Apple growers on steep hillsides still pick from ladders and carry full bags to the bin. A growers' cooperative wants a tracked, self-levelling fruit harvest platform. Six people should pick at once, two of them standing on raised platforms and four on the ground. Their fruit must reach a bulk bin unbruised. The machine carries the bin being filled and the next empty one.

It works eight-hour days for about ten weeks a year, in dew, dust and rain, and is hosed down afterwards. Growers repair it in farm workshops with hand tools and a welder, and buy wearing parts locally. It travels between farms on a trailer.

The maker is a farm-machinery firm. It has the machining, sheet, tube, welding and finishing usual in that trade, and outside suppliers for castings, forgings, plastics, rubber, hydraulics and electronics.

| Target | Value |
|---|---|
| Output | 25 a year |
| Load on each platform | 150 kg |
| Full bin | 400 kg; 1,200 x 1,000 mm, up to 780 mm high |
| Slope on which the pickers stand level | 20° along, 15° across |
| Standing height on level ground | from 1.1 m or lower to 2.1 m or higher |
| Width over both platforms | at least 3.5 m when low, 2.6 m at full height |
| Machine width, platforms drawn in | 2.1 m at most |
| Travel | 3 km/h on the flat; climbs 20° fully loaded |
| Mass, empty | 3,500 kg at most |
| Free fall of fruit into the bin | 100 mm at most |
| Guard round each platform | 1,000 mm high |
| Electrics | 12 V |
| Safety standard | EN 16952 |
| Price | about €90,000 |

# The design

**What the hillside asks**

The loads on both platforms and a full bin add 700 kg to a machine of about 3,100 kg. Climbing 20° takes 3,800 × 9.81 × sin 20° = 12.7 kN, plus about 2.8 kN of rolling drag. The worst moment on the levelling comes from a full bin behind the machine with both pickers at the rear of their decks.

**Level decks, conveyor and bin together**

I could level only the two decks. But on 20° a 1,200 mm bin would stand 410 mm higher at one end, and fruit would roll along its conveyor. So one upper frame carries decks, conveyor and bin, and all of it is levelled.

There are two tiers. A roll frame turns on a 40 mm shaft between the tracks, ±18°. A pitch frame turns on a second shaft at the rear, ±24°.

- Pitch: the bin sits 1.01 m behind the axis and the pickers at most 1.03 m, so the payloads make 4.0 + 3.0 = 7.0 kN m. Two 80 mm cylinders pull 62 kN each at 180 bar. At their least lever of 415 mm that is 51 kN m, which leaves 44 for the structure's own weight. Even the whole empty machine, 1 m behind the axis, would ask only 30.
- Roll: one picker fully out gives 1.47 kN × 1.81 m = 2.7 kN m, and the uneven booms add perhaps 2.4. One such cylinder at 180 mm gives 11 kN m.

Load-holding valves keep both positions if a hose bursts.

**Getting a picker out and up**

The decks measure 1.40 m across when drawn in, so each must move out by at least 1.05 m. Sliding beams with a third of their length still held would be about 1.6 m long. Drawn in, they would stick out past the opposite deck, and the left and right ones would have to pass each other. A boom that swings on a post folds along the flank instead. An elbow turns back by the same angle, so the deck stays parallel to the row.

For height, one parallelogram rising 1.0 m at 60° needs links of 1,155 mm and drags the deck 580 mm lengthwise. I use two that point opposite ways, 1,050 and 780 mm long. Drawn in, one moves the deck 525 mm back and the other 336 mm forward.

The lower pair carries 150 kg of load and about 190 kg of deck and linkage: 3.34 kN × 1.05 m = 3.5 kN m when level. Its 50 mm cylinder pushes 35 kN at a lever of 127 mm, which gives 4.5 kN m.

A deck that is swung out also twists the lower link. So the hose trough is welded all along its underside and makes a closed box with the link's floor, and notched plates between the link's flanks stiffen it on to the pins.

**Fruit that never falls far**

A chute from the conveyor's head into an empty bin would drop fruit by most of the bin's depth. Instead, one 420 mm belt with soft waves 60 mm high runs along the spine, over the head and down into the bin. A cloth keeps the fruit on the descending waves. A brush spreads it, and a padded flap senses the fill.

The foot rises 650 mm on a two-stage telescope. This frees 1,300 mm of belt, which sprung wheels take up over 650 mm. The belt's pull lifts the foot. The 25 mm cylinder pushes it down with 491 mm² × 7 N/mm² = 3.4 kN; I estimate the need at 2.5 kN.

Six belt arms bring fruit to the spine. The two longest reach 2.06 m to pickers on the ground, and gas springs balance them.

**The bin at the back**

A turntable spreads the fill, and forks that tip 25° set the bin down. Bin and carrier ask about 6 kN m at the pivot. Two 50 mm cylinders pull 2 × 22.6 kN × 0.265 m = 12 kN m. A rail over the spine brings the next empty bin to a clamp above the head.

**Drive and bought parts**

Each track motor gives 1,400 N m at a sprocket of 137.5 mm effective radius: 20.4 kN together, against the 15.5 kN of the climb. In high gear it turns at 394°/s, which is 3.4 km/h.

An 18.5 kW diesel drives four gear pumps. Full travel takes 13.2 kW of oil and full lifting 7.2 kW, so the two can't run at their limits together.

Engine, track drives, track rollers, valves, slew drive and 12 V gear motors are catalogue items, so a grower can replace them. Cylinders and belts are bought to size.

**Making 25 a year at €90,000**

A €50,000 mould would add €2,000 to each machine in its first year. So nearly everything is laser-cut, folded, sawn or turned, then welded.

- Most loaded plates of frames and links are S355, 8 to 25 mm thick; the chassis's folded side rails are S235. Folds have an inside radius of at least the sheet's thickness.
- Spine, head and clamp are mostly S235. Arm troughs are galvanised sheet 2 mm thick.
- Pins are turned from 42CrMo4. The pivots of levelling frames, booms and carrier run in self-lubricating bronze.
- Telescope rails are sawn from grooved aluminium. Packs of shims align the fixed guides and the bars, whatever the welds have done.
- Only two shapes earn a mould: the hood's nose, vacuum-formed in ASA with 1.5° of draft, and the fuel tanks, rotationally moulded in HDPE.

**Hoses across moving joints**

Oil leaves the hood over a gooseneck on the roll frame, and reaches the valve bank with a loop of slack for pitching. Hoses to the booms lie in the lower links' troughs. Those to the pitch and roll cylinders hang in an S. Behind the bank, everything is tied clear of a turning bin's corners.

**Building and mending it**

1. Weld the chassis; fit rollers, drives and tracks.
2. Set in the power unit, oil tank, rear of the hood and roll frame, then the radiator and the rest of the hood.
3. Pin on the pitch frame, hoist on the finished spine, and fit the filler's telescope and foot.
4. Add carrier, booms and decks, then lace the main belt in place.
5. Fit rail, arms, clamp and control box.

The hood's nose draws off forward after two latches are opened. A hatch bares the oil filler and filter. With the belly pan off, the belt drum comes out.

**Check against the brief**

- Output: suited to 25 a year; no piece needs a costly die.
- Six pickers: there is an arm for each. The middle arms' tips come no lower than about 1.6 m above level ground, so working at them from the ground is to be tested; if they are too high, these arms must be made longer.
- Platform and bin loads: the cylinders hold them. The upper lift, not reckoned above, has 35 kN × 0.125 m = 4.4 kN m against at most 3.34 kN × 0.78 m = 2.6. The lower link is estimated at 220 MPa with a laden deck swung out, where S355 yields at 355; the fatigue of its welds has to be worked out, and the link is to be tested.
- Bin size: the footprint fits the forks and stops. The rim of a 780 mm bin comes close to the filler's wheels, and hoses lie close beside a turning bin; to be tested.
- Slope: met for levelling, 24° and 18°. Sideways stability is to be tested.
- Standing height: met, 0.96 to 2.40 m where 1.1 to 2.1 m is asked.
- Width over platforms: 4.01 m low and 2.96 m high on gentle ground. On a 20° climb with the worst loads it is to be tested. A limiter stops outward swing when less than 6 kN m keeps the machine from tipping backward, and at 24° I estimate 3.3 m. At 20° the pitch axis lies 0.48 m × (sin 24° − sin 20°) = 31 mm further forward, which wins back at least 37 kN × 0.031 m = 1.1 kN m. Opening out to 3.5 m moves both laden decks 0.12 m back and takes 2 × 3.34 kN × 0.12 m = 0.8 kN m of it. The rest is little for a heavier clamp and deeper decks with higher guards, so ballast on the bumper must balance what they all gain; decks, guards, clamp and ballast have to share the 400 kg still allowed.
- Machine width: met, 1.84 m. The outward-leaning ladders set this, not the decks. Deeper decks and moved ladders must keep to 2.1 m too: with the booms stopped at 7°, each deck can grow outward by (2.10 − 1.72) / 2 = 0.19 m at most.
- Travel: met on the flat, 3.4 km/h against 3. There is pull enough for 20°; grip on wet grass is to be tested.
- Mass: met as drawn, about 3,100 of 3,500 kg; the changes asked for above have yet to be weighed.
- Free fall: 30 to 70 mm by estimate; to be tested, as is bruising on the whole way from the arms over the spine.
- Guard: missed. The outer rail is 1,051 mm high, but it slopes down to about 0.7 m across the front, and the side toward the arms is only 605 mm, so that pickers can reach across. Front and inner rails must rise to 1,000 mm, with a self-closing gate to board by. On a deck 388 mm deep a full inner rail leaves 323 mm between the rails, too little to turn round in, so deeper decks have to be worked out, and the front rail and the gate's place with them. Reaching the arms past the higher rails, and their clearance when drawn in, have to be tested. The model that follows has none of the changes I ask for here yet, and guard, decks, ladders, bin clamp, boom stop and ballast hold up its release.
- Electrics: met, 12 V.
- EN 16952: to be tested, and the low inner guard must be settled first.
- Price: not costed; a priced parts list and the working hours are needed before release. Flat and folded steel, bought hydraulics and only two moulds serve it.
- Life: not shown. The cooperative must say how many seasons it expects, and the wear of bushes and belts has to be worked out for them.
- Dew, dust, rain and hosing down: not shown; motors, plugs and control box have to be tested under a hose.
- Local wearing parts: catalogue items serve this, but local suppliers for the made-to-size belts and cylinders have yet to be found.
- Trailer: lashing points and the height on the road have to be worked out.

Two more hazards stay open. The clamp only holds the empty bin ready, and the crew hands it down to the forks. It could fall on them, so the clamp must lower it there itself, level and clear of the filler; the linkage for that, and its weight at the rear, have to be worked out. A deck drawn in beside an arm's clamping lever leaves only 5 mm, so the controller lifts there only with the boom at least 7° out. Drawing in can still crush a hand, so a spacer in each swing and elbow cylinder must stop both joints at 7°; the elbow alone could still turn the deck's rear inward. The decks then measure 1.40 + 2 × 1.31 × sin 7° = 1.72 m across, still within the ladders' tops. But the ladders lean. On a 24° climb a half-raised deck that is 7° out reaches 0.84 m from the middle, at a height where the ladder begins at 0.81 m, and would strike it. So a new place for the ladders has to be worked out before the stops go in. The controller's lift at 7° already brings a deck there, so until the ladders are moved it must stop lift, swing and travel before a deck meets them.

design.py (build123d, millimetres) builds the pieces and their assembly, and ends with product, the parts list, where each made piece names the folder of its shop programs. Its other words: bodies: what moves as one, the first standing still; joins: how the copies of a body hold; joints: a tree, each at 0 in the pose drawn; after: joints that move first; holds_by: the pair that keeps a setting, or hand, or load; flexible: thin and springy; stops: copies that meet at the end of a range; loops: pins that close a linkage; couples: gears, screws, belts and cables; cables: drawn only; order: each copy with the way it comes from, and how far; show: about six seconds of the product at work; comes_out: pulls right out; slings: cloth or cord fast to two bodies; in_place: wound, tied or threaded where it sits; carries: the load of its use; yearly: how many are made in a year; spec: the ratings, loads, sizes and flows of such a product; drives: what moves each axis; tools: tool points with their payload. Part 1 of 14:

FILE: design.py
"""Tracked, self-levelling fruit harvest platform. +x is the engine end, -y the right side, z up."""
import math
from typing import NamedTuple

from build123d import *


THROUGH = 4000  # a cut that passes through any piece
SIDES = (-1, 1)
HAND = {-1: "right", 1: "left"}
X, Y, Z = Vector(1, 0, 0), Vector(0, 1, 0), Vector(0, 0, 1)

# Standard parts. Hexagons: across flats, head height, nut height. Circlips: thickness, groove diameter, groove width, ring width, lug height.
HEXAGONS = {5: (8, 3.5, 6.2), 6: (10, 4, 7), 8: (13, 5.3, 9.2), 10: (16, 6.4, 11.4), 12: (18, 7.5, 14.4), 16: (24, 10, 19.6)}
SOCKETS = {3: (5.5, 2.5), 4: (7, 3), 5: (8.5, 4), 6: (10, 5), 8: (13, 6), 10: (16, 8), 12: (18, 10)}
BUTTONS = {5: (9.5, 2.75, 3), 6: (10.5, 3.3, 4), 8: (14, 4.4, 5), 10: (17.5, 5.5, 6)}
WASHERS = {6: (6.4, 12, 1.6), 8: (8.4, 16, 1.6), 10: (10.5, 20, 2), 12: (13, 24, 2.5), 16: (17, 30, 3)}
CIRCLIPS = {16: (1, 15.2, 1.1, 2.2, 3.7), 20: (1.2, 19, 1.3, 2.6, 4), 25: (1.2, 23.9, 1.3, 3, 4.4), 35: (1.5, 33, 1.6, 3.9, 5.6)}
SHOULDERS = {12: (10, 16, 18, 9, 6), 16: (12, 18, 24, 11, 8), 20: (16, 22, 30, 14, 10)}  # thread, its length, head diameter, head height, key
PITCHES = {3: 0.5, 4: 0.7, 5: 0.8, 6: 1, 8: 1.25, 10: 1.5, 12: 1.75, 16: 2}
PIN_PLAY = 0.1  # comes off every pin and shaft
BUSH_TIGHT = 0.04  # a bush's outside is s6, for an H7 seat
END_PLAY = 0.5  # between a circlip and the lug that it holds
# Hydraulic cylinders by bore: rod, tube, pin, eye diameter, neck, base, piston, gland
CYLINDERS = {25: (16, 35, 20, 34, 20, 14, 22, 28), 40: (25, 50, 20, 40, 24, 20, 32, 104), 50: (30, 60, 25, 48, 28, 22, 38, 52), 70: (30, 82, 25, 48, 28, 22, 38, 52),
    80: (45, 95, 35, 70, 50, 32, 56, 76)}
OIL_BAR, LIGHT_BAR = 180, 70  # the pumps' pressure, and that of the port relief valves of filler, clamp and belt


# ---- Places and patterns


def cos(angle):
    return math.cos(math.radians(angle))


def sin(angle):
    return math.sin(math.radians(angle))


def tan(angle):
    return math.tan(math.radians(angle))


def circle_of(count, diameter, start=0, centre=(0, 0)):
    """Points on a bolt circle."""
    return [(centre[0] + diameter / 2 * cos(start + 360 * k / count), centre[1] + diameter / 2 * sin(start + 360 * k / count)) for k in range(count)]


def grid(us, vs):
    return [(u, v) for u in us for v in vs]


def staggered(u0, v0, columns, rows, du, dv):
    """A perforated field."""
    return [(u0 + du * (i + j % 2 / 2), v0 + dv * j) for j in range(rows) for i in range(columns - j % 2)]


def rectangle(u0, u1, v0, v1, r=0):
    return [(u0, v0, r), (u1, v0, r), (u1, v1, r), (u0, v1, r)]


def both_ways(half):
    """An outline that is symmetric about u = 0, from its half."""
    return half + [(-p[0], *p[1:]) for p in reversed(half) if p[0]]


def on(x, y, z, axis):
    """The place of a screw, pin or turned piece whose own z lies along the axis."""
    return Location(Plane((x, y, z), x_dir=Y if abs(axis.X) > 0.9 else X, z_dir=axis))


def flip(side):
    """Turns a flat piece over for the right side."""
    return Rot(90 - 90 * side, 0, 0)


def point(frame, x=0, y=0, z=0):
    return (frame * Pos(x, y, z)).position


def way(frame, direction):
    return point(frame, *direction) - frame.position


def pin_at(centre, axis, grip, shift=0):
    upright = way(PITCH, Z)
    return Location(Plane(centre + axis * (grip / 2 + shift), x_dir=upright if abs(axis.dot(upright)) < 1e-6 else None, z_dir=axis))


def clip_at(centre, axis, grip, d, shift=0):
    return pin_at(centre, axis, grip, shift) * Pos(0, 0, -grip - END_PLAY - CIRCLIPS[d][0])


class Ram(NamedTuple):
    """A hydraulic cylinder in its place. size: bore, closed length, stroke, eye width."""
    name: str
    size: tuple
    on: str
    base: Vector
    to: str
    tip: Vector
    axis: Vector
    heads: int = 1  # -1: the heads of its pins lie at their other end

    @property
    def out(self):
        return (self.tip - self.base).length - self.size[1]

    @property
    def outboard(self):
        """The end of its pins at which their heads lie."""
        return self.axis * self.heads * (-1 if abs(self.axis.Y) > 0.5 and self.axis.Y * self.base.Y < 0 else 1)

    @property
    def barrel(self):
        along = (self.tip - self.base).normalized()
        return Location(Plane(self.base, x_dir=along, z_dir=along.cross(self.axis)))

    @property
    def rod(self):
        return self.barrel * Pos(self.out, 0, 0)


def cylinder_name(size):
    sensor = " and CAN stroke sensor" * (size in SENSED_RAMS) + ", and a 250 bar CAN pressure sensor on each room" * (size == PITCH_RAM)
    return f"hydraulic cylinder {size[0]}/{CYLINDERS[size[0]][0]} x {size[2]}, {size[1]} closed, {OIL_BAR} bar, with load-holding valve{sensor}"


def tapped(axis, d, a, b, places):
    return [{"male": False, "d": d, "pitch": PITCHES[d], "from": spot(axis, a, u, v), "to": spot(axis, b, u, v)} for u, v in places]


def stud(axis, d, a, b):
    return {"male": True, "d": d, "pitch": PITCHES[d], "from": spot(axis, a, 0, 0), "to": spot(axis, b, 0, 0)}


def shoulder_thread(d, length):
    thread, thread_length = SHOULDERS[d][:2]
    return {"male": True, "d": thread, "pitch": PITCHES[thread], "from": [0, 0, -length], "to": [0, 0, -length - thread_length]}


def panel_thread(d, pitch, a, b, male=True):
    return {"male": male, "d": d, "pitch": pitch, "from": [0, 0, a], "to": [0, 0, b]}


def pin_steps(d, grip):
    """Tip, groove, shank and head of a pin; the head bears at z = 0."""
    _, groove, width, _, _ = CIRCLIPS[d]
    seat = -grip - END_PLAY
    return [(d - PIN_PLAY, seat - width - 4.5, seat - width), (groove, seat - width, seat), (d - PIN_PLAY, seat, 0), (d + 8, 0, 5)]


def hood_section(inset, right_foot, left_foot):
    """The line over the hood, so far inside its skin."""
    half, top, radius = HOOD_HALF - inset, HOOD_TOP - inset, HOOD_R - inset - abs(inset)
    return [(-half, right_foot), (-half, top, radius), (half, top, radius), (half, left_foot)]


def on_spine(x, z):
    """A place on the spine's side, in the pitch frame."""
    return HEAD[0] + x * cos(SPINE_SLOPE) - z * sin(SPINE_SLOPE), HEAD[1] + x * sin(SPINE_SLOPE) + z * cos(SPINE_SLOPE)


def link_side(length):
    """The flank of a lift link: full at its pins, cut down between them."""
    return [(-32, -50), (length + 32, -50), (length + 32, LINK_FLANK, 28), (length - 30, LINK_FLANK), (length - 60, LINK_WAIST), (RAM_HOLE + 60, LINK_WAIST),
        (RAM_HOLE + 30, LINK_FLANK), (-32, LINK_FLANK, 28)]


def slot_profile(width, depth, groove):
    """Section of a telescope rail: a groove for a wear strip in each edge, and two lines along each face."""
    half = [(x, -depth / 2 + y) for x, y in ((9.5, 0), (9.5, 1.5), (11.5, 1.5), (11.5, 0), (width / 2, 0))] + [(width / 2, -groove[0] / 2), (width / 2 - groove[1], -groove[0] / 2)]
    return both_ways(half + [(x, -y) for x, y in reversed(half)])


def grown(circles, by):
    return [(u, v, r + by) for u, v, r in circles]


# ---- Sizes

POSE_PITCH = 20  # nose down
POSE_SWING = {-1: 0, 1: 42}  # outward
POSE_LOWER = {-1: 45, 1: 0}  # links above the frame's level
POSE_UPPER = {-1: 39, 1: 8}

# Undercarriage
GAUGE = 1080
TRACK_WIDTH, TRACK_PITCH, TRACK_LINKS, SPROCKET_TEETH = 250, 72, 54, 12
WHEELBASE = (TRACK_LINKS - SPROCKET_TEETH) * TRACK_PITCH / 2
HUB_Z, WHEEL_R = 165, 125  # the wheels' running radius is the inside of the track
TRACK = {s: Pos(0, s * GAUGE / 2, 0) for s in SIDES}
TRACK_LOOP = [(0, HUB_Z, WHEEL_R), (WHEELBASE, HUB_Z, WHEEL_R)]
ROLLER_D = 96
ROLLER_Z = HUB_Z - WHEEL_R + ROLLER_D / 2
ROLLER_X = [245 + 198 * k for k in range(6)]
BOGIE_X, BOGIE_Z = [ROLLER_X[1] + 99, ROLLER_X[3] + 99], 118
BOGIE_ROLLERS = [(-99, ROLLER_Z - BOGIE_Z), (99, ROLLER_Z - BOGIE_Z)]
BEAM_TOP, BEAM_IN, BEAM_OUT = 245, 84, 99  # the walls' faces, from the middle of the track
BEAM_WALL, BOGIE_Y, BOGIE_GRIP = BEAM_OUT - BEAM_IN, BEAM_OUT + 3, 224
BEAM_NOTCHES = [(x, 70) for x in ROLLER_X]
DRIVE_BOLTS = circle_of(6, 172, 0, (0, HUB_Z))
SPROCKET_BOLTS = circle_of(6, 206)
IDLER_RECOIL, GREASE_VALVE = 32, (324, 185)
FRAME_HALF, FRAME_TOP, RAIL_T = 300, 346, 12
FRAME_IN = FRAME_HALF - RAIL_T
CROSS_X = (345, 815, 1285)
BOARD_BOLTS = grid((250, 910, 1420), (385,))
STRAP_BOLTS = grid((272, 898), (330,))
LADDER_BOLTS = grid((1720, 1950), (370,))
HOOP_X, HOOP_BOLTS = (990, 1495), (-22, 22)
ROLL_Z, ROLL_SPAN, BEARING_T = 350, (104, 864), 25  # between the two bearing plates
ROLL_BASE, ROLL_TIP, ROLL_RAM_X = (235, 295), (135, 790), 800  # the roll cylinder's pins (y, z)
SHAFT = 40  # roll, pitch and king pins
LINK_PIN = 25
PIN_HEAD, PIN_LOCK, KING_HEAD, KING_LOCK = 56, 21, 74, 29  # a screw through its head, so far off its axis, keeps a pin from turning
CUT_PLAY, DRILL_PLAY = 0.3, 0.25  # of a pin or boss in a laser-cut hole, and in one that is drilled after folding
ENGINE_X, ENGINE_FEET = 1620, grid((-170, 170), (-255, 255))
RADIATOR_FEET, BATTERY_FEET, TANK_FEET = grid((1996,), (-170, 170)), grid((911, 1146), (-190,)), grid((960, 1200), (264,))
TANK_LEG_FOOT = (1163, -268)
FUSE_FEET, TAIL_PIPE = grid((1215,), (-255, -145)), (230, 160)  # the pipe's place is about the engine
CROSS_MEMBER_SECTION = (60, 160, 10)
CROSS_MEMBER_SPAN = (BEAM_OUT - GAUGE / 2, GAUGE / 2 - BEAM_OUT)
CHASSIS_FLOOR_OUTLINE = rectangle(CROSS_X[0] + 80, CROSS_X[1] - 80, BEAM_OUT - GAUGE / 2, GAUGE / 2 - BEAM_OUT)
CHASSIS_FLOOR_HOLES = grid((580,), (-200, 200))
RIGHT_FRAME_RAIL_SPAN = (ROLL_SPAN[0] - BEARING_T, 1990)
RIGHT_FRAME_RAIL_SECTION = [(RAIL_T / 2 - FRAME_HALF, BEAM_TOP), (RAIL_T / 2 - FRAME_HALF, FRAME_TOP - RAIL_T / 2, 20), (-405, FRAME_TOP - RAIL_T / 2)]
RIGHT_FRAME_RAIL_HOLES = [(x, -y) for x, y in BOARD_BOLTS]
RIGHT_FRAME_RAIL_HOLES_2 = [(x, -y) for x, y in STRAP_BOLTS] + [(x + dx, -335) for x in HOOP_X for dx in HOOP_BOLTS]
RIGHT_FRAME_RAIL_HOLES_3 = [(x, -y) for x, y in LADDER_BOLTS]
RIGHT_FRAME_RAIL_SLOTS = [(1260, 284)]
REAR_BEARING_PLATE_OUTLINE = both_ways([(0, 185), (266, 185, 20), (FRAME_IN, 215), (FRAME_IN, 290), (275, 290), (255, 262), (150, 262, 60), (46, 396, 30), (0, 396)])
REAR_BEARING_PLATE_HOLES = [(0, ROLL_Z)]
FRONT_BEARING_PLATE_OUTLINE = both_ways([(0, BEAM_TOP), (FRAME_IN, BEAM_TOP), (FRAME_IN, 314), (110, 314, 40), (50, 402, 30), (0, 402)])
FRONT_BEARING_PLATE_HOLES = [(0, ROLL_Z)]
SHAFT_LOCK = (SHAFT - PIN_PLAY) / 2 + 25.02  # the top of a cup-point screw that keeps the roll or pitch shaft from turning in its plate
ROLL_ANCHOR_T = 15
ROLL_ANCHOR_OUTLINE = [(170, BEAM_TOP), (FRAME_IN, BEAM_TOP), (FRAME_IN, 314), (265, 337, 10), (200, 335, 30)]
ROLL_ANCHOR_HOLES = [ROLL_BASE]
ENGINE_TRAY_OUTLINE = [(889, -FRAME_IN), (2104, -FRAME_IN, 80), (2104, FRAME_IN, 80), (889, FRAME_IN)]
ENGINE_TRAY_HOLES = [(ENGINE_X + x, y) for x, y in ENGINE_FEET]
ENGINE_TRAY_HOLES_2 = RADIATOR_FEET + BATTERY_FEET + TANK_FEET + FUSE_FEET + [TANK_LEG_FOOT]
ENGINE_TRAY_HOLES_3 = [(ENGINE_X + TAIL_PIPE[0], TAIL_PIPE[1])]
ENGINE_TRAY_SLOTS = grid(range(1400, 1740, 56), (0,))
ENGINE_TRAY_WINDOW = rectangle(2016, 2078, -235, 235, 25)
BUMPER_T = 10
BUMPER_SPAN = (240, FRAME_TOP - 0.2)
BUMPER_SECTION = [(1990, -FRAME_IN - 5), (2109, -FRAME_IN - 5, 80), (2109, FRAME_IN + 5, 80), (1990, FRAME_IN + 5)]
INNER_BEAM_WALL_OUTLINE = [(-112, HUB_Z - 112, 112), (140, HUB_Z - 112), (150, 60), (1545, 60, 15), (1545, BEAM_TOP, 15), (262, BEAM_TOP), (20, HUB_Z + 112),
    (-112, HUB_Z + 112, 112)]
# A rolled band round each travel motor ribs the wall's lobe, and butts on the corners of the rear cross member: 100 MPa at 18 kN of track pull
MOTOR_CRADLE_T, MOTOR_CRADLE_DEPTH, MOTOR_CRADLE_R, CROSS_CORNER_R = 10, 50, 105, 2 * CROSS_MEMBER_SECTION[2]
MOTOR_CRADLE_LOOP = [(0, HUB_Z, MOTOR_CRADLE_R),
    *[(CROSS_X[0] - CROSS_MEMBER_SECTION[1] / 2 + CROSS_CORNER_R, z, 0) for z in (BEAM_TOP - CROSS_MEMBER_SECTION[0] + CROSS_CORNER_R, BEAM_TOP - CROSS_CORNER_R)]]
MOTOR_CRADLE_LEGS = [math.sqrt(math.dist(end[:2], (0, HUB_Z)) ** 2 - MOTOR_CRADLE_R ** 2) - CROSS_CORNER_R for end in MOTOR_CRADLE_LOOP[1:]]  # lower, upper
INNER_BEAM_WALL_HOLES = [(0, HUB_Z)]
INNER_BEAM_WALL_HOLES_2 = [(x, BOGIE_Z) for x in BOGIE_X]
INNER_BEAM_WALL_SLOTS = [(WHEELBASE - IDLER_RECOIL + 22, HUB_Z)]
OUTER_BEAM_WALL_OUTLINE = [(152, 60, 15), (1545, 60, 15), (1545, BEAM_TOP, 15), (152, BEAM_TOP, 15)]
OUTER_BEAM_WALL_HOLES = [(x, BOGIE_Z) for x in BOGIE_X]
OUTER_BEAM_WALL_SLOTS = [(WHEELBASE - IDLER_RECOIL + 22, HUB_Z)]
OUTER_BEAM_WALL_PLACES = [GREASE_VALVE]
OUTER_BEAM_WALL_HOLES_2 = [(990, 195), (1110, 195)]
BEAM_TOP_OUTLINE = rectangle(170, 1330, -BEAM_IN, BEAM_IN)
BEAM_BULKHEAD_T = 10
BEAM_BULKHEAD_OUTLINE = rectangle(-BEAM_IN, BEAM_IN, 145, BEAM_TOP - 2 - BEAM_WALL)
BEAM_BULKHEAD_HOLES = [(0, 185)]
BOGIE_BOSS_STEPS = [(40, 0.5 - BOGIE_Y, BOGIE_Y - 0.5)]
BOGIE_BOSS_BORES = [(28, 0.5 - BOGIE_Y, -60), (26, -60, 60), (28, 60, BOGIE_Y - 0.5)]
ROLLER_PAD_T = 10
ROLLER_PAD_OUTLINE = [(-45, 62, 10), (45, 62, 10), (45, 135, 10), (-45, 135, 10)]
ROLLER_PAD_HOLES = [(0, ROLLER_Z)]
TRACK_ROLLER_SHAFT_TAPS = ("Y", 16, BEAM_OUT, BEAM_OUT - 32, [(0, 0)])
TRACK_ROLLER_SHAFT_TAPS_2 = ("Y", 16, -BEAM_OUT, 32 - BEAM_OUT, [(0, 0)])
BOGIE_PLATE_T = 10
BOGIE_PLATE_OUTLINE = [(*BOGIE_ROLLERS[0], 30), (*BOGIE_ROLLERS[1], 30), (0, 0, 36)]
BOGIE_PLATE_HOLES = [(0, 0)]
PIN_25X224_STEPS = pin_steps(25, 224)
TENSIONER_CLIPS = (1118.2, 1365.5)  # circlips keep the tensioner in its bulkhead and its rod in the yoke
IDLER_YOKE_T = 10
IDLER_YOKE_OUTLINE = rectangle(-83.5, 83.5, 130, 220)
IDLER_YOKE_HOLES = [(0, 185)]
IDLER_SLIDE_T = 10
IDLER_SLIDE_OUTLINE = [(1365, 130), (1545, 130, 20), (1545, 220, 20), (1365, 220)]
IDLER_SLIDE_HOLES = [(WHEELBASE, HUB_Z)]
IDLER_GUIDE_T, IDLER_GUIDE_Z = 10, (120, 230)  # 1 of play above and below a slide
IDLER_GUIDE_OUTLINE = rectangle(1335, 1535, -9, 9)
GREASE_LUG_T, GREASE_LUG_Y = 8, 50
GREASE_LUG_OUTLINE = [(-25, -22, 12), (25, -22, 12), (25, BEAM_TOP - 2 - BEAM_WALL - GREASE_VALVE[1]), (-25, BEAM_TOP - 2 - BEAM_WALL - GREASE_VALVE[1])]
IDLER_SHAFT_TAPS = ("Y", 16, 73.5, 40, [(0, 0)])
IDLER_SHAFT_TAPS_2 = ("Y", 16, -73.5, -40, [(0, 0)])
TRAVEL_MOTOR_TAPS = ("Z", 12, -BEAM_IN, -62, circle_of(6, 172))
TRAVEL_MOTOR_TAPS_2 = ("Z", 8, -150, -132, circle_of(3, 100))
DRIVE_HUB_PROFILE = [(0, 134), (76, 134), (78, 140), (90, 140, 4), (90, 112), (87, 112), (87, 108), (90, 108), (90, -10), (116, -10), (116, -26), (90, -26), (90, -59),
    (45.05, -59), (45.05, 19.9), (55.1, 19.9), (55.1, 40.1), (0, 40.1)]
DRIVE_HUB_TAPS = ("Z", 12, -10, -26, SPROCKET_BOLTS)
SPROCKET_TOOTH = [(118, -21), (146, -7.5, 3), (146, 7.5, 3), (118, 21)]
SPROCKET_T = 20
SPROCKET_CENTRES = [(0, 0)]
SPROCKET_HOLES = [(0, 0)]
MOTOR_GUARD_T = 8
MOTOR_GUARD_OUTLINE = [(0, 0, 118), (170, 0, 50)]
MOTOR_GUARD_HOLES = circle_of(3, 100)

# Running boards and ladders
BOARD_Y, BOARD_T = 660, 5  # where the skirt begins
STEP_X = 755
LADDER_X, LADDER_Y, LADDER_LEAN, LADDER_LENGTH = (1735, 2000), 680, 11.8, 1075
LADDER = {s: Pos(0, s * LADDER_Y, FRAME_TOP - RAIL_T) * Rot(-s * LADDER_LEAN, 0, 0) for s in SIDES}
RIGHT_RUNNING_BOARD_SPAN = (185, 1650)
RIGHT_RUNNING_BOARD_SECTION = [(-301, FRAME_TOP + BOARD_T / 2), (-BOARD_Y, FRAME_TOP + BOARD_T / 2), (-BOARD_Y - 40, FRAME_TOP + BOARD_T / 2 - 64)]
RIGHT_RUNNING_BOARD_HOLES = [(x, -y) for x, y in BOARD_BOLTS]
RIGHT_RUNNING_BOARD_HOLES_2 = [(x, -y) for x, y in STRAP_BOLTS]
RIGHT_RUNNING_BOARD_HOLES_3 = staggered(230, -625, 24, 4, 60, 52)
RIGHT_RUNNING_BOARD_WINDOW = [(935, -365), (1660, -365), (1660, -290), (935, -290)]
STEP_T = 8
STEP_SPAN = (-20, 20)
STEP_SECTION = [(-335, FRAME_TOP - 12), (0, 160, 20), (335, FRAME_TOP - 12)]
STEP_HANGER_T = 8
STEP_HANGER_OUTLINE = [(BOARD_Y + 8, FRAME_TOP - 5.5), (BOARD_Y + 38, FRAME_TOP - 53.5), (BOARD_Y + 44, FRAME_TOP - 53.5), (BOARD_Y + 44, FRAME_TOP - 5.5)]
TANK_CLEAT_T = 5
TANK_CLEAT_OUTLINE = rectangle(-30, 30, 0, 22)
FOOT_PLATE_OUTLINE = rectangle(1690, 2020, 340, 700, 12)
FOOT_PLATE_HOLES = staggered(1760, 450, 5, 4, 50, 55)
FOOT_PLATE_EDGE_SECTION = (40, 40, 3)
FOOT_PLATE_EDGE_SPAN = (1690, 2020)
FOOT_PLATE_BEARER_SECTION = (40, 40, 3)
FOOT_PLATE_BEARER_SPAN = (-160, 160)
LADDER_STILE_SECTION = (30, 30, 2)
LADDER_STILE_SPAN = (-100, LADDER_LENGTH + 100)
LADDER_STILE_MITRES = (LADDER_LEAN, 0)
LADDER_RUNG_SECTION = (25, 25, 2)
LADDER_RUNG_SPAN = (LADDER_X[0] + 15, LADDER_X[1] - 15)
LADDER_TOP_RAIL_TUBE = (32, 2, 64)
LADDER_TOP_RAIL_PATH = [(1690, 0, 0), (2150, 0, 0), (2150, -130, 0)]
RAIL_CAP_T = 2
RAIL_CAP_CENTRES = [(0, 0)]

# Engine bay
TRAY_Z = BEAM_TOP + BEARING_T
CRANK_Z = 170  # above the tray
PUMP_BOLTS = [(-53.2, CRANK_Z), (53.2, CRANK_Z)]  # SAE A pad, 82.55 pilot
OIL_TANK = (930, 1230, 246, 600, 870)  # rear, front, half width, bottom, top
SUCTION, OIL_DRAIN, OIL_FILTER, OIL_FILLER = (970, 52), (1080, -70), (1183, -150), (1085, -150)
LID_BOLTS = [(x, y + dy) for x, y in (OIL_FILTER, OIL_FILLER) for dy in (-48, 48)]
COOLER_PORTS, COOLER_HALF = {1: (1950, 480), -1: (1950, 760)}, 225  # oil in on the left, and out on the right
ENGINE_TAPS = ("X", 10, -290, -268, PUMP_BOLTS)
OIL_TANK_SHELL_T = 3
OIL_TANK_SHELL_SPAN = (OIL_TANK[0], OIL_TANK[1])
OIL_TANK_SHELL_SECTION = [(-OIL_TANK[2], OIL_TANK[4] - 3), (-OIL_TANK[2], OIL_TANK[3]), (OIL_TANK[2], OIL_TANK[3]), (OIL_TANK[2], OIL_TANK[4] - 3)]
OIL_TANK_END_T = 3
OIL_TANK_END_OUTLINE = [(1.5 - OIL_TANK[2], OIL_TANK[3] + 1.5, 3), (OIL_TANK[2] - 1.5, OIL_TANK[3] + 1.5, 3), (OIL_TANK[2] - 1.5, OIL_TANK[4] - 3), (1.5 - OIL_TANK[2],
    OIL_TANK[4] - 3)]
OIL_TANK_LID_T = 6
OIL_TANK_LID_OUTLINE = rectangle(OIL_TANK[0], OIL_TANK[1], -OIL_TANK[2], OIL_TANK[2], 4)
OIL_TANK_STAND_T = 6
OIL_TANK_STAND_SPAN = (OIL_TANK[0], OIL_TANK[1])
OIL_TANK_STAND_SECTION = [(282, TRAY_Z + 3), (150, TRAY_Z + 3), (150, OIL_TANK[3] - 4.5), (85, OIL_TANK[3] - 4.5)]
OIL_TANK_STAND_CUT = (0, 400)
OIL_TANK_STAND_HOLES = [(1010, 435), (1150, 435)]
OIL_TANK_FLOOR = OIL_TANK[3] - OIL_TANK_SHELL_T / 2
OIL_TANK_RIB_T = 6  # ribs and a leg carry the full tank
OIL_TANK_RIB_OUTLINE = [(153, TRAY_Z + 22), (169, TRAY_Z + 6), (280, TRAY_Z + 6), (238, OIL_TANK_FLOOR), (153, OIL_TANK_FLOOR)]
OIL_TANK_LEG_T = 6
OIL_TANK_LEG_SPAN = (1138, 1188)
OIL_TANK_LEG_SECTION = [(-286, TRAY_Z + 3), (-237, TRAY_Z + 3), (-237, OIL_TANK_FLOOR - 3), (-185, OIL_TANK_FLOOR - 3)]
SUCTION_SPIGOT_SECTION = (45, 3)  # 60 l/min pass it at 0.85 m/s
SUCTION_SPIGOT_SPAN = (OIL_TANK_FLOOR - 45, OIL_TANK_FLOOR + 15)
PUMP_INLET = (1140, 85, 385)  # faces the rear: 270 of free hose, in a quarter turn of radius 170, takes the engine's shake
DRAIN_BOSS_STEPS = [(32, 0, 16)]
DRAIN_BOSS_BORES = [(16, 0, 16)]
TRAVEL_VALVE_TAPS = ("Y", 8, 153, 171, [(1010, 435), (1150, 435)])

# Fuel tanks and hood
FUEL_TANK = (300, 870, 307, 415, 150)  # rear, front, inner face, outer face, height
HOOD_TOP, HOOD_R, HOOD_T, HOOP_T = 917, 80, 1.5, 5  # outside of the panels, under the hoops
HOOD_HALF = FRAME_HALF - 1
HOOD_SCREWS = (420, 760)
NOSE = (HOOP_X[1] - 4.8, 2114, 3)  # rear, front, wall; it slides in under the front hoop, up to the cover
NOSE_DRAFT = 1.5
NOSE_PANEL_X, NOSE_PANEL_HALF, NOSE_PANEL_SLOPE, NOSE_PANEL_DROP, NOSE_PANEL_DEPTH = (1690, 1930), 160, 25, 1, 20  # the raised panel that runs out of the sloping top
DOOR = (1036, 1443, 360, 638)
DOOR_HINGE_Z = (430, 595)
FUEL_WALL, FUEL_NECK, FUEL_NECK_D, FUEL_NECK_HEIGHT = 4, (235, 0), 40, 18
HOSE_PORT, HOSE_PORT_X = (150, 84), 1275
HATCH = (1036, 1232, -217, -83)  # over the oil's filler and filter
HATCH_SCREWS = grid((1075, 1195), (HATCH[2] + 9, HATCH[3] - 9))
HATCH_WINDOW = rectangle(HATCH[0] + 8, HATCH[1] - 8, HATCH[2] + 19, HATCH[3] - 19, 12)
HOOD_HATCH_T = HOOD_T
HOOD_HATCH_OUTLINE = rectangle(*HATCH, 8)
GRILLE_ROWS, GRILLE_SLOT, GRILLE_Y, GRILLE_RECESS = range(380, 741, 24), (160, 16), 86, 3  # 800 cm2; the core lies 135 behind it, out of a finger's reach
GRILLE_FIELD = (2 * GRILLE_Y + GRILLE_SLOT[0] + 36, GRILLE_ROWS[-1] - GRILLE_ROWS[0] + GRILLE_SLOT[1] + 36)
NOSE_VENTS = grid((-GRILLE_Y, GRILLE_Y), GRILLE_ROWS)
# Two latches hold the nose; with them open it draws off to the front, and bares the radiator's cap, the fan belt, the dipstick and the filters
LATCH_Y, LATCH_HALF, LATCH_PIN, LATCH_SCREWS, KEEPER_SCREWS, KEEPER_LUG = 193, 11, (9, -26), (-62, -46), (10, 36), (20, 26)
LATCH = {s: Pos(NOSE[1], s * LATCH_Y, FRAME_TOP) for s in SIDES}
NOSE_RUNNER_T, NOSE_RUNNER_LENGTH, NOSE_RUNNER_Z = 3, 480, FRAME_TOP - 1.7
NOSE_RUNNER_SECTION = [(FRAME_IN - NOSE_RUNNER_T / 2, FRAME_TOP - 56), (FRAME_IN - NOSE_RUNNER_T / 2, NOSE_RUNNER_Z), (305, NOSE_RUNNER_Z)]
# A bulkhead on the radiator, sealed to the nose, keeps the hot air from the fan
BAFFLE_X, BAFFLE_T, BAFFLE_HALF, BAFFLE_TOP, BAFFLE_GAP, BAFFLE_SEAL_T, BAFFLE_SEAL_WIDTH = 1982, 2, 283, 887, 7, 6, 20
BAFFLE_SQUEEZE = 2.4  # the foam's free lip is pressed in by a quarter
BAFFLE_BOLTS, BAFFLE_WINDOW = grid((-205, 205), (400, 700)), rectangle(-192, 192, TRAY_Z + 35, TRAY_Z + 495, 8)
BAFFLE_OUTLINE = both_ways([(197, TRAY_Z + 6), (197, TRAY_Z + 0.5), (FRAME_IN - 2, TRAY_Z + 0.5), (FRAME_IN - 2, FRAME_TOP - 2), (BAFFLE_HALF - BAFFLE_GAP, FRAME_TOP - 2),
    (BAFFLE_HALF - BAFFLE_GAP, BAFFLE_TOP - BAFFLE_GAP, HOOD_R - NOSE[2] - BAFFLE_GAP)])
BAFFLE_SEAL_OUTLINE = [(t * (BAFFLE_HALF - inset), z, r) for inset, turn in ((-BAFFLE_SQUEEZE, SIDES), (BAFFLE_SEAL_WIDTH - BAFFLE_SQUEEZE, SIDES[::-1]))
    for k, t in enumerate(turn) for z, r in [(FRAME_TOP + 0.5, 0), (BAFFLE_TOP - inset, HOOD_R - NOSE[2] - inset)][::1 - 2 * k]]
RADIATOR_TAPS = ("X", 6, BAFFLE_X, BAFFLE_X - 17, [(y, z - TRAY_Z) for y, z in BAFFLE_BOLTS])
FUEL_AT = {s: Pos((FUEL_TANK[0] + FUEL_TANK[1]) / 2, s * (FUEL_TANK[2] + FUEL_TANK[3]) / 2, FRAME_TOP + BOARD_T) for s in SIDES}
FUEL_CAP_PROFILE = [(0, 0), (FUEL_NECK_D / 2, 0), (FUEL_NECK_D / 2, -12), (24, -12), (24, 8, 3), (0, 8)]
FUEL_OUTLET_PROFILE = [(0, 20), (7, 20), (7, 3), (10, 3), (10, 0), (7.5, 0), (7.5, -4.2), (7.9, -4.4), (5, -10), (5, 9 - FUEL_TANK[4]),
    (3.3, 9 - FUEL_TANK[4]), (3.3, 16), (0, 16)]
TANK_STRAP_T = 2
TANK_STRAP_SPAN = (-10, 10)
TANK_STRAP_SECTION = [(FUEL_TANK[0] - 44, 1), (FUEL_TANK[0] - 1.3, 1), (FUEL_TANK[0] - 1.3, FUEL_TANK[4] + 1), (FUEL_TANK[1] + 1.3, FUEL_TANK[4] + 1),
    (FUEL_TANK[1] + 1.3, 1), (FUEL_TANK[1] + 44, 1)]
TANK_STRAP_HOLES = [(x, 0) for x, _ in STRAP_BOLTS]
REAR_HOOD_BAND_SPAN = (912, 985)
REAR_HOOD_BAND_SECTION = hood_section(HOOD_T / 2, FRAME_TOP + 6, FRAME_TOP + 6)
REAR_HOOD_BAND_HOLES = grid((HOOP_X[0] - 22,), HOOD_SCREWS)
HOOD_BACK_OUTLINE = [(HOOD_T - HOOD_HALF, FRAME_TOP + 6), (-70, FRAME_TOP + 6), (-70, 420, 20), (70, 420, 20), (70, FRAME_TOP + 6), (HOOD_HALF - HOOD_T, FRAME_TOP + 6),
    (HOOD_HALF - HOOD_T, HOOD_TOP - HOOD_T, HOOD_R - HOOD_T), (HOOD_T - HOOD_HALF, HOOD_TOP - HOOD_T, HOOD_R - HOOD_T)]
HOOD_BACK_SLOTS = grid((-160, 160), range(470, 580, 26))
HOOD_COVER_SPAN = (HOOP_X[0] + 5, HOOP_X[1] - 5)
HOOD_COVER_SECTION = hood_section(HOOD_T / 2, DOOR[3] - 10, FRAME_TOP + 2)
HOOD_COVER_CUT = (-400, 0)
HOOD_COVER_HOLES = grid((HOOP_X[0] + 22, HOOP_X[1] - 22), HOOD_SCREWS[1:])
HOOD_COVER_CUT_2 = (0, 400)
HOOD_COVER_HOLES_2 = grid((HOOP_X[0] + 22, HOOP_X[1] - 22), HOOD_SCREWS)
HOOD_COVER_CUT_3 = (800, 1000)
HOOD_COVER_SLOTS = [(HOSE_PORT_X, 0)]
KEEPER_HOLES, LATCH_HOLES = (grid((-LATCH_Y, LATCH_Y), [FRAME_TOP + z for z in screws]) for screws in (KEEPER_SCREWS, LATCH_SCREWS))
HOOD_HOOP_SPAN = (-42, 42)
HOOD_HOOP_SECTION = both_ways([(HOOD_HALF + 56, FRAME_TOP + HOOP_T / 2), (HOOD_HALF + HOOP_T / 2, FRAME_TOP + HOOP_T / 2, 5), hood_section(-HOOP_T / 2, 0, 0)[2]])
HOOD_HOOP_CUT = (0, 400)
HOOD_HOOP_HOLES = grid(HOOP_BOLTS, (-335, 335))
HOOD_HOOP_HOLES_2 = grid((-22, 22), HOOD_SCREWS)
HOOD_HOOP_CUT_2 = (-400, 0)
HOOD_HOOP_HOLES_3 = grid((-28,), [z + dz for z in DOOR_HINGE_Z for dz in (-22, 22)])
DOOR_Y = -HOOD_HALF - HOOP_T  # the door's face is flush with the hoops
DOOR_AXIS = (DOOR[1] + 7.5, DOOR_Y - 5)
HOUR_METER, ISOLATOR, DOOR_LOCK = (1360, 560), (1345, 445), (1060, 526)
DOOR_T = 2
DOOR_OUTLINE = rectangle(*DOOR, 4)
DOOR_HOLES = [HOUR_METER]
DOOR_HOLES_2 = [ISOLATOR]
DOOR_HOLES_3 = [DOOR_LOCK]
DOOR_HOLES_4 = grid((DOOR_AXIS[0] - 17,), [z + dz for z in DOOR_HINGE_Z for dz in (-22, 22)])
LOCK_PLUG_TAPS = ("Z", 5, -18, -8, [(0, 0)])
DOOR_CAM_SPAN = (-8, 8)
DOOR_CAM_OUTLINE = [(8, -16.1), (-16, -16.1), (-21, -5.3), (-35, -5.3), (-35, -7.3), (-22.3, -7.3), (-17.3, -18.1), (8, -18.1)]

# Roll frame
PITCH_X, PITCH_Z = 5, 480  # the pitch axis lies under the lift posts, so that they clear the tracks at every angle
PITCH_PIVOT, PITCH_LUG_Y = (-190, -42), 118  # that axis in the pitch frame's coordinates, and the inner faces of its lugs
PITCH_STUB_X, PITCH_BASE, PITCH_TIP, PITCH_RAM_Y = 640, (705, 445), (-80, 660), 150  # the pitch cylinders' pins: on the roll frame, and in the pitch frame
UPRIGHT_IN, UPRIGHT_OUT = 240, 260
ROLL_ENDS = (ROLL_SPAN[0] + 3.5, ROLL_SPAN[1] - 3.5)
PITCH = Pos(PITCH_X, 0, PITCH_Z) * Rot(0, POSE_PITCH, 0) * Pos(-PITCH_PIVOT[0], 0, -PITCH_PIVOT[1])
ROLL_RAM, PITCH_RAM = (80, 432, 150, 40), (80, 705, 440, 40)
ROLL_RAMS = [Ram("roll", ROLL_RAM, "frame", Vector(ROLL_RAM_X, *ROLL_BASE), "roll frame", Vector(ROLL_RAM_X, *ROLL_TIP), -X)]
PITCH_RAMS = [Ram(f"{HAND[s]} pitch", PITCH_RAM, "roll frame", Vector(PITCH_BASE[0], s * PITCH_RAM_Y, PITCH_BASE[1]), "pitch frame", point(PITCH, PITCH_TIP[0],
    s * PITCH_RAM_Y, PITCH_TIP[1]), Y, -1) for s in SIDES]
ROLL_BEAM_SECTION = (120, 120, 12)
ROLL_BEAM_SPAN = (ROLL_ENDS[0] + 12, ROLL_ENDS[1] - 12)
ROLL_BEAM_END_T = 12
ROLL_BEAM_END_OUTLINE = rectangle(-56, 56, -56, 56, 20)
ROLL_BEAM_END_HOLES = [(0, 0)]
ROLL_BOSS_STEPS = [(80, -60, 0)]
ROLL_BOSS_BORES = [(46, -60, 0)]
PITCH_EAR_T = 20
PITCH_EAR_OUTLINE = [(PITCH_X, PITCH_Z, 55), (100, 390, -14), (114, 310, 0), (340, 310, 0), (340, 380, 0)]
PITCH_EAR_HOLES = [(PITCH_X, PITCH_Z)]
EAR_FLOOR_T = 12
EAR_FLOOR_OUTLINE = rectangle(20, 220, -60, 60)
EAR_ROOF_T = 12
EAR_ROOF_OUTLINE = rectangle(12, 190, -60, 60)
PITCH_TUBE_STEPS = [(80, 3.5 - PITCH_LUG_Y, PITCH_LUG_Y - 3.5)]
PITCH_TUBE_BORES = [(46, 3.5 - PITCH_LUG_Y, -60), (44, -60, 60), (46, 60, PITCH_LUG_Y - 3.5)]
PITCH_ANCHOR_STUB_SECTION = (80, 80, 8)
PITCH_ANCHOR_STUB_SPAN = (-70, 70)
PITCH_ANCHOR_T = 15
PITCH_ANCHOR_OUTLINE = [(-42, -42, 18), (42, -42, 18), (PITCH_BASE[0] - PITCH_STUB_X, PITCH_BASE[1] - ROLL_Z, 42), (-10, 92, -28), (-42, 42, 18)]
PITCH_ANCHOR_WINDOW = rectangle(-40.1, 40.1, -40.1, 40.1, 15)
PITCH_ANCHOR_HOLES = [(PITCH_BASE[0] - PITCH_STUB_X, PITCH_BASE[1] - ROLL_Z)]
HOSE_ARM_CHEEK_T = 20
HOSE_ARM_CHEEK_OUTLINE = [(705, 305), (840, 305), (840, 870, 60), (880, 990, 60), (1240, 1060, 12), (1240, 1119, 12), (868, 1112, 120), (682, 1030, 40), (705, 840)]
HOSE_ARM_CHEEK_WINDOW = [(752, 880, 10), (860, 1030, 14), (752, 1005, 10)]
HOSE_ARM_TIE_SECTION = (40, 4)
HOSE_ARM_TIE_SPAN = (-60, 60)
HOSE_ARM_WEB_T = 15
HOSE_ARM_WEB_OUTLINE = rectangle(-60, 60, ROLL_Z + ROLL_BEAM_SECTION[1] / 2, ROLL_TIP[1] + 80)
ROLL_LUG_T = 15
ROLL_LUG_OUTLINE = [(80, ROLL_TIP[1] - 45, 0), (*ROLL_TIP, 40), (80, ROLL_TIP[1] + 75, 0)]
ROLL_LUG_HOLES = [ROLL_TIP]
ROLL_SHAFT_SECTION = SHAFT - PIN_PLAY
ROLL_SHAFT_SPAN = (ROLL_SPAN[0] - BEARING_T, ROLL_SPAN[1] + BEARING_T)
SHAFT_CAP_T = 8
SHAFT_CAP_CENTRES = [(0, 0)]
SHAFT_CAP_HOLES = [(0, 0)]
PIN_35X71_STEPS = pin_steps(35, 71)

# Pitch frame, in its own coordinates
POST_X, POST_Y = -215, 470
POST_Z, LUG_T = (13.5, 263.5), 20
CARRIER_PIVOT, CARRIER_Y = (-115, -60), UPRIGHT_IN - 42.5
CARRIER_BASE, CARRIER_TIP = (-200, 495), (-310, 190)  # the carrier cylinders' pins
SWING_BASE, SWING_LEVER, SWING_Z = (-293, 36), (-78, 78), 60  # the swing cylinders' pins; the lever's is about the post
HEAD, SPINE_SLOPE, SPINE_END, SPINE_TOP = (-1025, 1165), 6.3, 2870, 98  # the conveyor's head roller, and the spine that runs from it
# The laden conveyor overhangs with 3.1 kN m a side: 10 kN on the outer of these M16 10.9 bolts, each of which grips with 22 kN
SADDLE_BOLTS = [on_spine(x, -132) for x in (475, 520, 655, 700)]
VALVE_BOLTS = grid((-150, 150), (710, 830))
UPRIGHT_T = UPRIGHT_OUT - UPRIGHT_IN
UPRIGHT_OUTLINE = [(-235, -104, 50), (-70, -104, 40), (-70, 60, 60), (-110, 200, 100), (-110, 440), (-62, 470, 10), (-39, 660, 15), (-116, 700), (-116, 790, 100),
    (-161, 930, 150), (-240, 1012, 100), (-276, 1045, 40), (*on_spine(735, -SPINE_TOP - 4), 12), (*on_spine(435, -SPINE_TOP - 4), 12), (-613, 1050, 12), (-530, 965, 100),
    (-389, 925, 120), (-312, 803, 100), (-299, 600, 60), (-235, 520, 60)]
UPRIGHT_HOLES = [PITCH_PIVOT]
UPRIGHT_HOLES_2 = [CARRIER_PIVOT]
UPRIGHT_SLOTS = [(-205, 890)]
UPRIGHT_HOLES_3 = [(-260, 620), (-505, 1005)]
FRAME_TIE_SECTION = (100, 100, 10)
FRAME_TIE_SPAN = (-UPRIGHT_IN, UPRIGHT_IN)
VALVE_PLATE_T = 8
VALVE_PLATE_OUTLINE = rectangle(-UPRIGHT_IN, UPRIGHT_IN, 670, 880)
VALVE_PLATE_HOLES = grid((-90, 90), (770,)) + grid((170, 220), (770,))
PITCH_LUG_T = 15
PITCH_LUG_OUTLINE = [(-125, 565, 0), (*PITCH_TIP, 38), (-165, 640, 0)]
PITCH_LUG_WINDOW = rectangle(-225, -125, 540, 640, 19)
PITCH_LUG_HOLES = [PITCH_TIP]
CARRIER_CYLINDER_LUG_T = 12
CARRIER_CYLINDER_LUG_OUTLINE = [(-205, 540, 0), (*CARRIER_BASE, 27), (-145, 540, 0)]
CARRIER_CYLINDER_LUG_HOLES = [CARRIER_BASE]
CARRIER_PIVOT_LUG_T = 8
CARRIER_PIVOT_LUG_OUTLINE = [(-215, 18, 0), (*PITCH_PIVOT, 38), (*CARRIER_PIVOT, 40), (-145, 18, 0)]
CARRIER_PIVOT_LUG_HOLES = [PITCH_PIVOT]
CARRIER_PIVOT_LUG_HOLES_2 = [CARRIER_PIVOT]
PITCH_PIVOT_LUG_OUTLINE = [(-225, 18, 0), (*PITCH_PIVOT, 46), (-135, 18, 0)]
PITCH_PIVOT_LUG_HOLES = [PITCH_PIVOT]
SWING_ANCHOR_T = 12
SWING_ANCHOR_OUTLINE = [(-230, 61, 0), (SWING_BASE[0], SWING_BASE[1], 25), (SWING_BASE[0], -SWING_BASE[1], 25), (-230, -61, 0)]
SWING_ANCHOR_HOLES = grid(SWING_BASE[:1], (-SWING_BASE[1], SWING_BASE[1]))

LOWER_OUTRIGGER_OUTLINE = [(-235, UPRIGHT_OUT), (-110, UPRIGHT_OUT), (-165, 525, 45), (-395, 525, 40), (-395, 290, 20)]
LOWER_OUTRIGGER_HOLES = [(POST_X, POST_Y)]
UPPER_OUTRIGGER_OUTLINE = [(-235, UPRIGHT_OUT, 0), (-115, UPRIGHT_OUT, 0), (POST_X, POST_Y, 52)]
UPPER_OUTRIGGER_HOLES = [(POST_X, POST_Y)]
OUTRIGGER_WEB_T = 15
OUTRIGGER_WEB_OUTLINE = rectangle(-72, 72, POST_Z[0] - 3.5, POST_Z[1] + 3.5)
OUTRIGGER_WEB_HOLES = [(0, 150)]
OUTRIGGER_GUSSET_T = 10
OUTRIGGER_GUSSET_OUTLINE = [(0, 0), (125, 0), (0, 130)]
UPRIGHT_RIB_SECTION = (50, 30, 3)
UPRIGHT_RIB_SPAN = (POST_Z[1] + 3.5 + LUG_T, 830)
PITCH_SHAFT_HALF = PITCH_LUG_Y + LUG_T
PITCH_SHAFT_SECTION = SHAFT - PIN_PLAY
PITCH_SHAFT_SPAN = (-PITCH_SHAFT_HALF, PITCH_SHAFT_HALF)
VALVE_FACE, VALVE_ROWS, VALVE_COLUMNS = -304, (745, 795), range(-112, 113, 32)  # two tiers of eight sections, each with two coils and two work ports

# Bin carrier
TABLE_X, TABLE_Z, BIN_LENGTH = -1200, 45, 1200  # the corners of a turning bin pass the uprights
FORK_Y, FORK_SPAN = 330, (-1616, -490)
RING_BOLTS, TABLE_BOLTS = [(TABLE_X + 134 * cos(a), 134 * sin(a)) for a in (0, 40, 140, 180, 220, 320)], circle_of(6, 190, 30, (TABLE_X, 0))
LINK_HALF = 42  # half the length of a link's boss
CARRIER_RAM = (50, 315, 145, 33)
CARRIER_RAMS = [Ram(f"{HAND[s]} carrier", CARRIER_RAM, "pitch frame", point(PITCH, CARRIER_BASE[0], s * (CARRIER_Y - 11), CARRIER_BASE[1]), "carrier",
    point(PITCH, CARRIER_TIP[0], s * (CARRIER_Y - 11), CARRIER_TIP[1]), Y, -1) for s in SIDES]
CARRIER_CHEEK_T = 12
CARRIER_CHEEK_OUTLINE = [(-77, -98, 34), (-77, -18, 34), (-358, -5, 25), (-358, 125, 30), (-278, 160, 20), (-278, 222, 28), (-345, 222, 25), (-398, 150, 40),
    (-400, TABLE_Z - 15, 20), (-1340, TABLE_Z - 15), (-1310, -8), (-1195, -56), (-790, -98)]
CARRIER_CHEEK_HOLES = [CARRIER_PIVOT]
CARRIER_CHEEK_HOLES_2 = [CARRIER_TIP]
CARRIER_CHEEK_PLACES = [(-440, -30)]
CARRIER_CHEEK_HOLES_3 = [(-560, -35), (-770, -25), (-920, -20), (-1110, -5)]
CARRIER_SOLE_T = 4
CARRIER_SOLE_SPAN = (-23, 23)
CARRIER_SOLE_SECTION = [(-330, -100), (-790.1, -100), (-1195.5, -58), (-1300, -14.3)]
LINK_BOSS_STEPS = [(40, -LINK_HALF, LINK_HALF)]
LINK_BOSS_BORES = [(28, -LINK_HALF, LINK_HALF)]
CARRIER_TIE_SECTION = (45, 45, 4)
CARRIER_TIE_SPAN = (-CARRIER_Y - 18, CARRIER_Y + 18)
RING_PLATE_T = 15
RING_PLATE_OUTLINE = rectangle(TABLE_X - 156, TABLE_X + 160, -222, 222, 60)
RING_PLATE_HOLES = [(TABLE_X, 0)]
SLEW_DRIVE_TAPS = ("Z", 12, TABLE_Z, TABLE_Z + 26, RING_BOLTS)
SLEW_RING_TAPS = ("Z", 12, TABLE_Z + 45, TABLE_Z + 19, TABLE_BOLTS)
TURNTABLE_DISC_T = 20
TURNTABLE_DISC_CENTRES = [(TABLE_X, 0)]
TURNTABLE_DISC_HOLES = [(TABLE_X, 0)]
FORK_TIE_SECTION = (50, 100, 6)
FORK_TIE_SPAN = (35 - FORK_Y, FORK_Y - 35)
FORK_T = 5
FORK_SPAN = (FORK_SPAN[0], FORK_SPAN[1])
FORK_SECTION = [(-32.5, 90), (-32.5, 162.5, 8), (32.5, 162.5, 8), (32.5, 90)]
FORK_PROFILE = [(FORK_SPAN[0], 138), (-1420, 90), (-620, 90), (FORK_SPAN[1], 125), (FORK_SPAN[1], 170), (FORK_SPAN[0], 170)]
FORK_PLACES = [(-1340, 118)]
BIN_STOP_T = 8
BIN_STOP_OUTLINE = [(0, 0), (85, 0), (12, 130), (0, 130)]
LINK_GRIP, CARRIER_GRIP = 105, 113
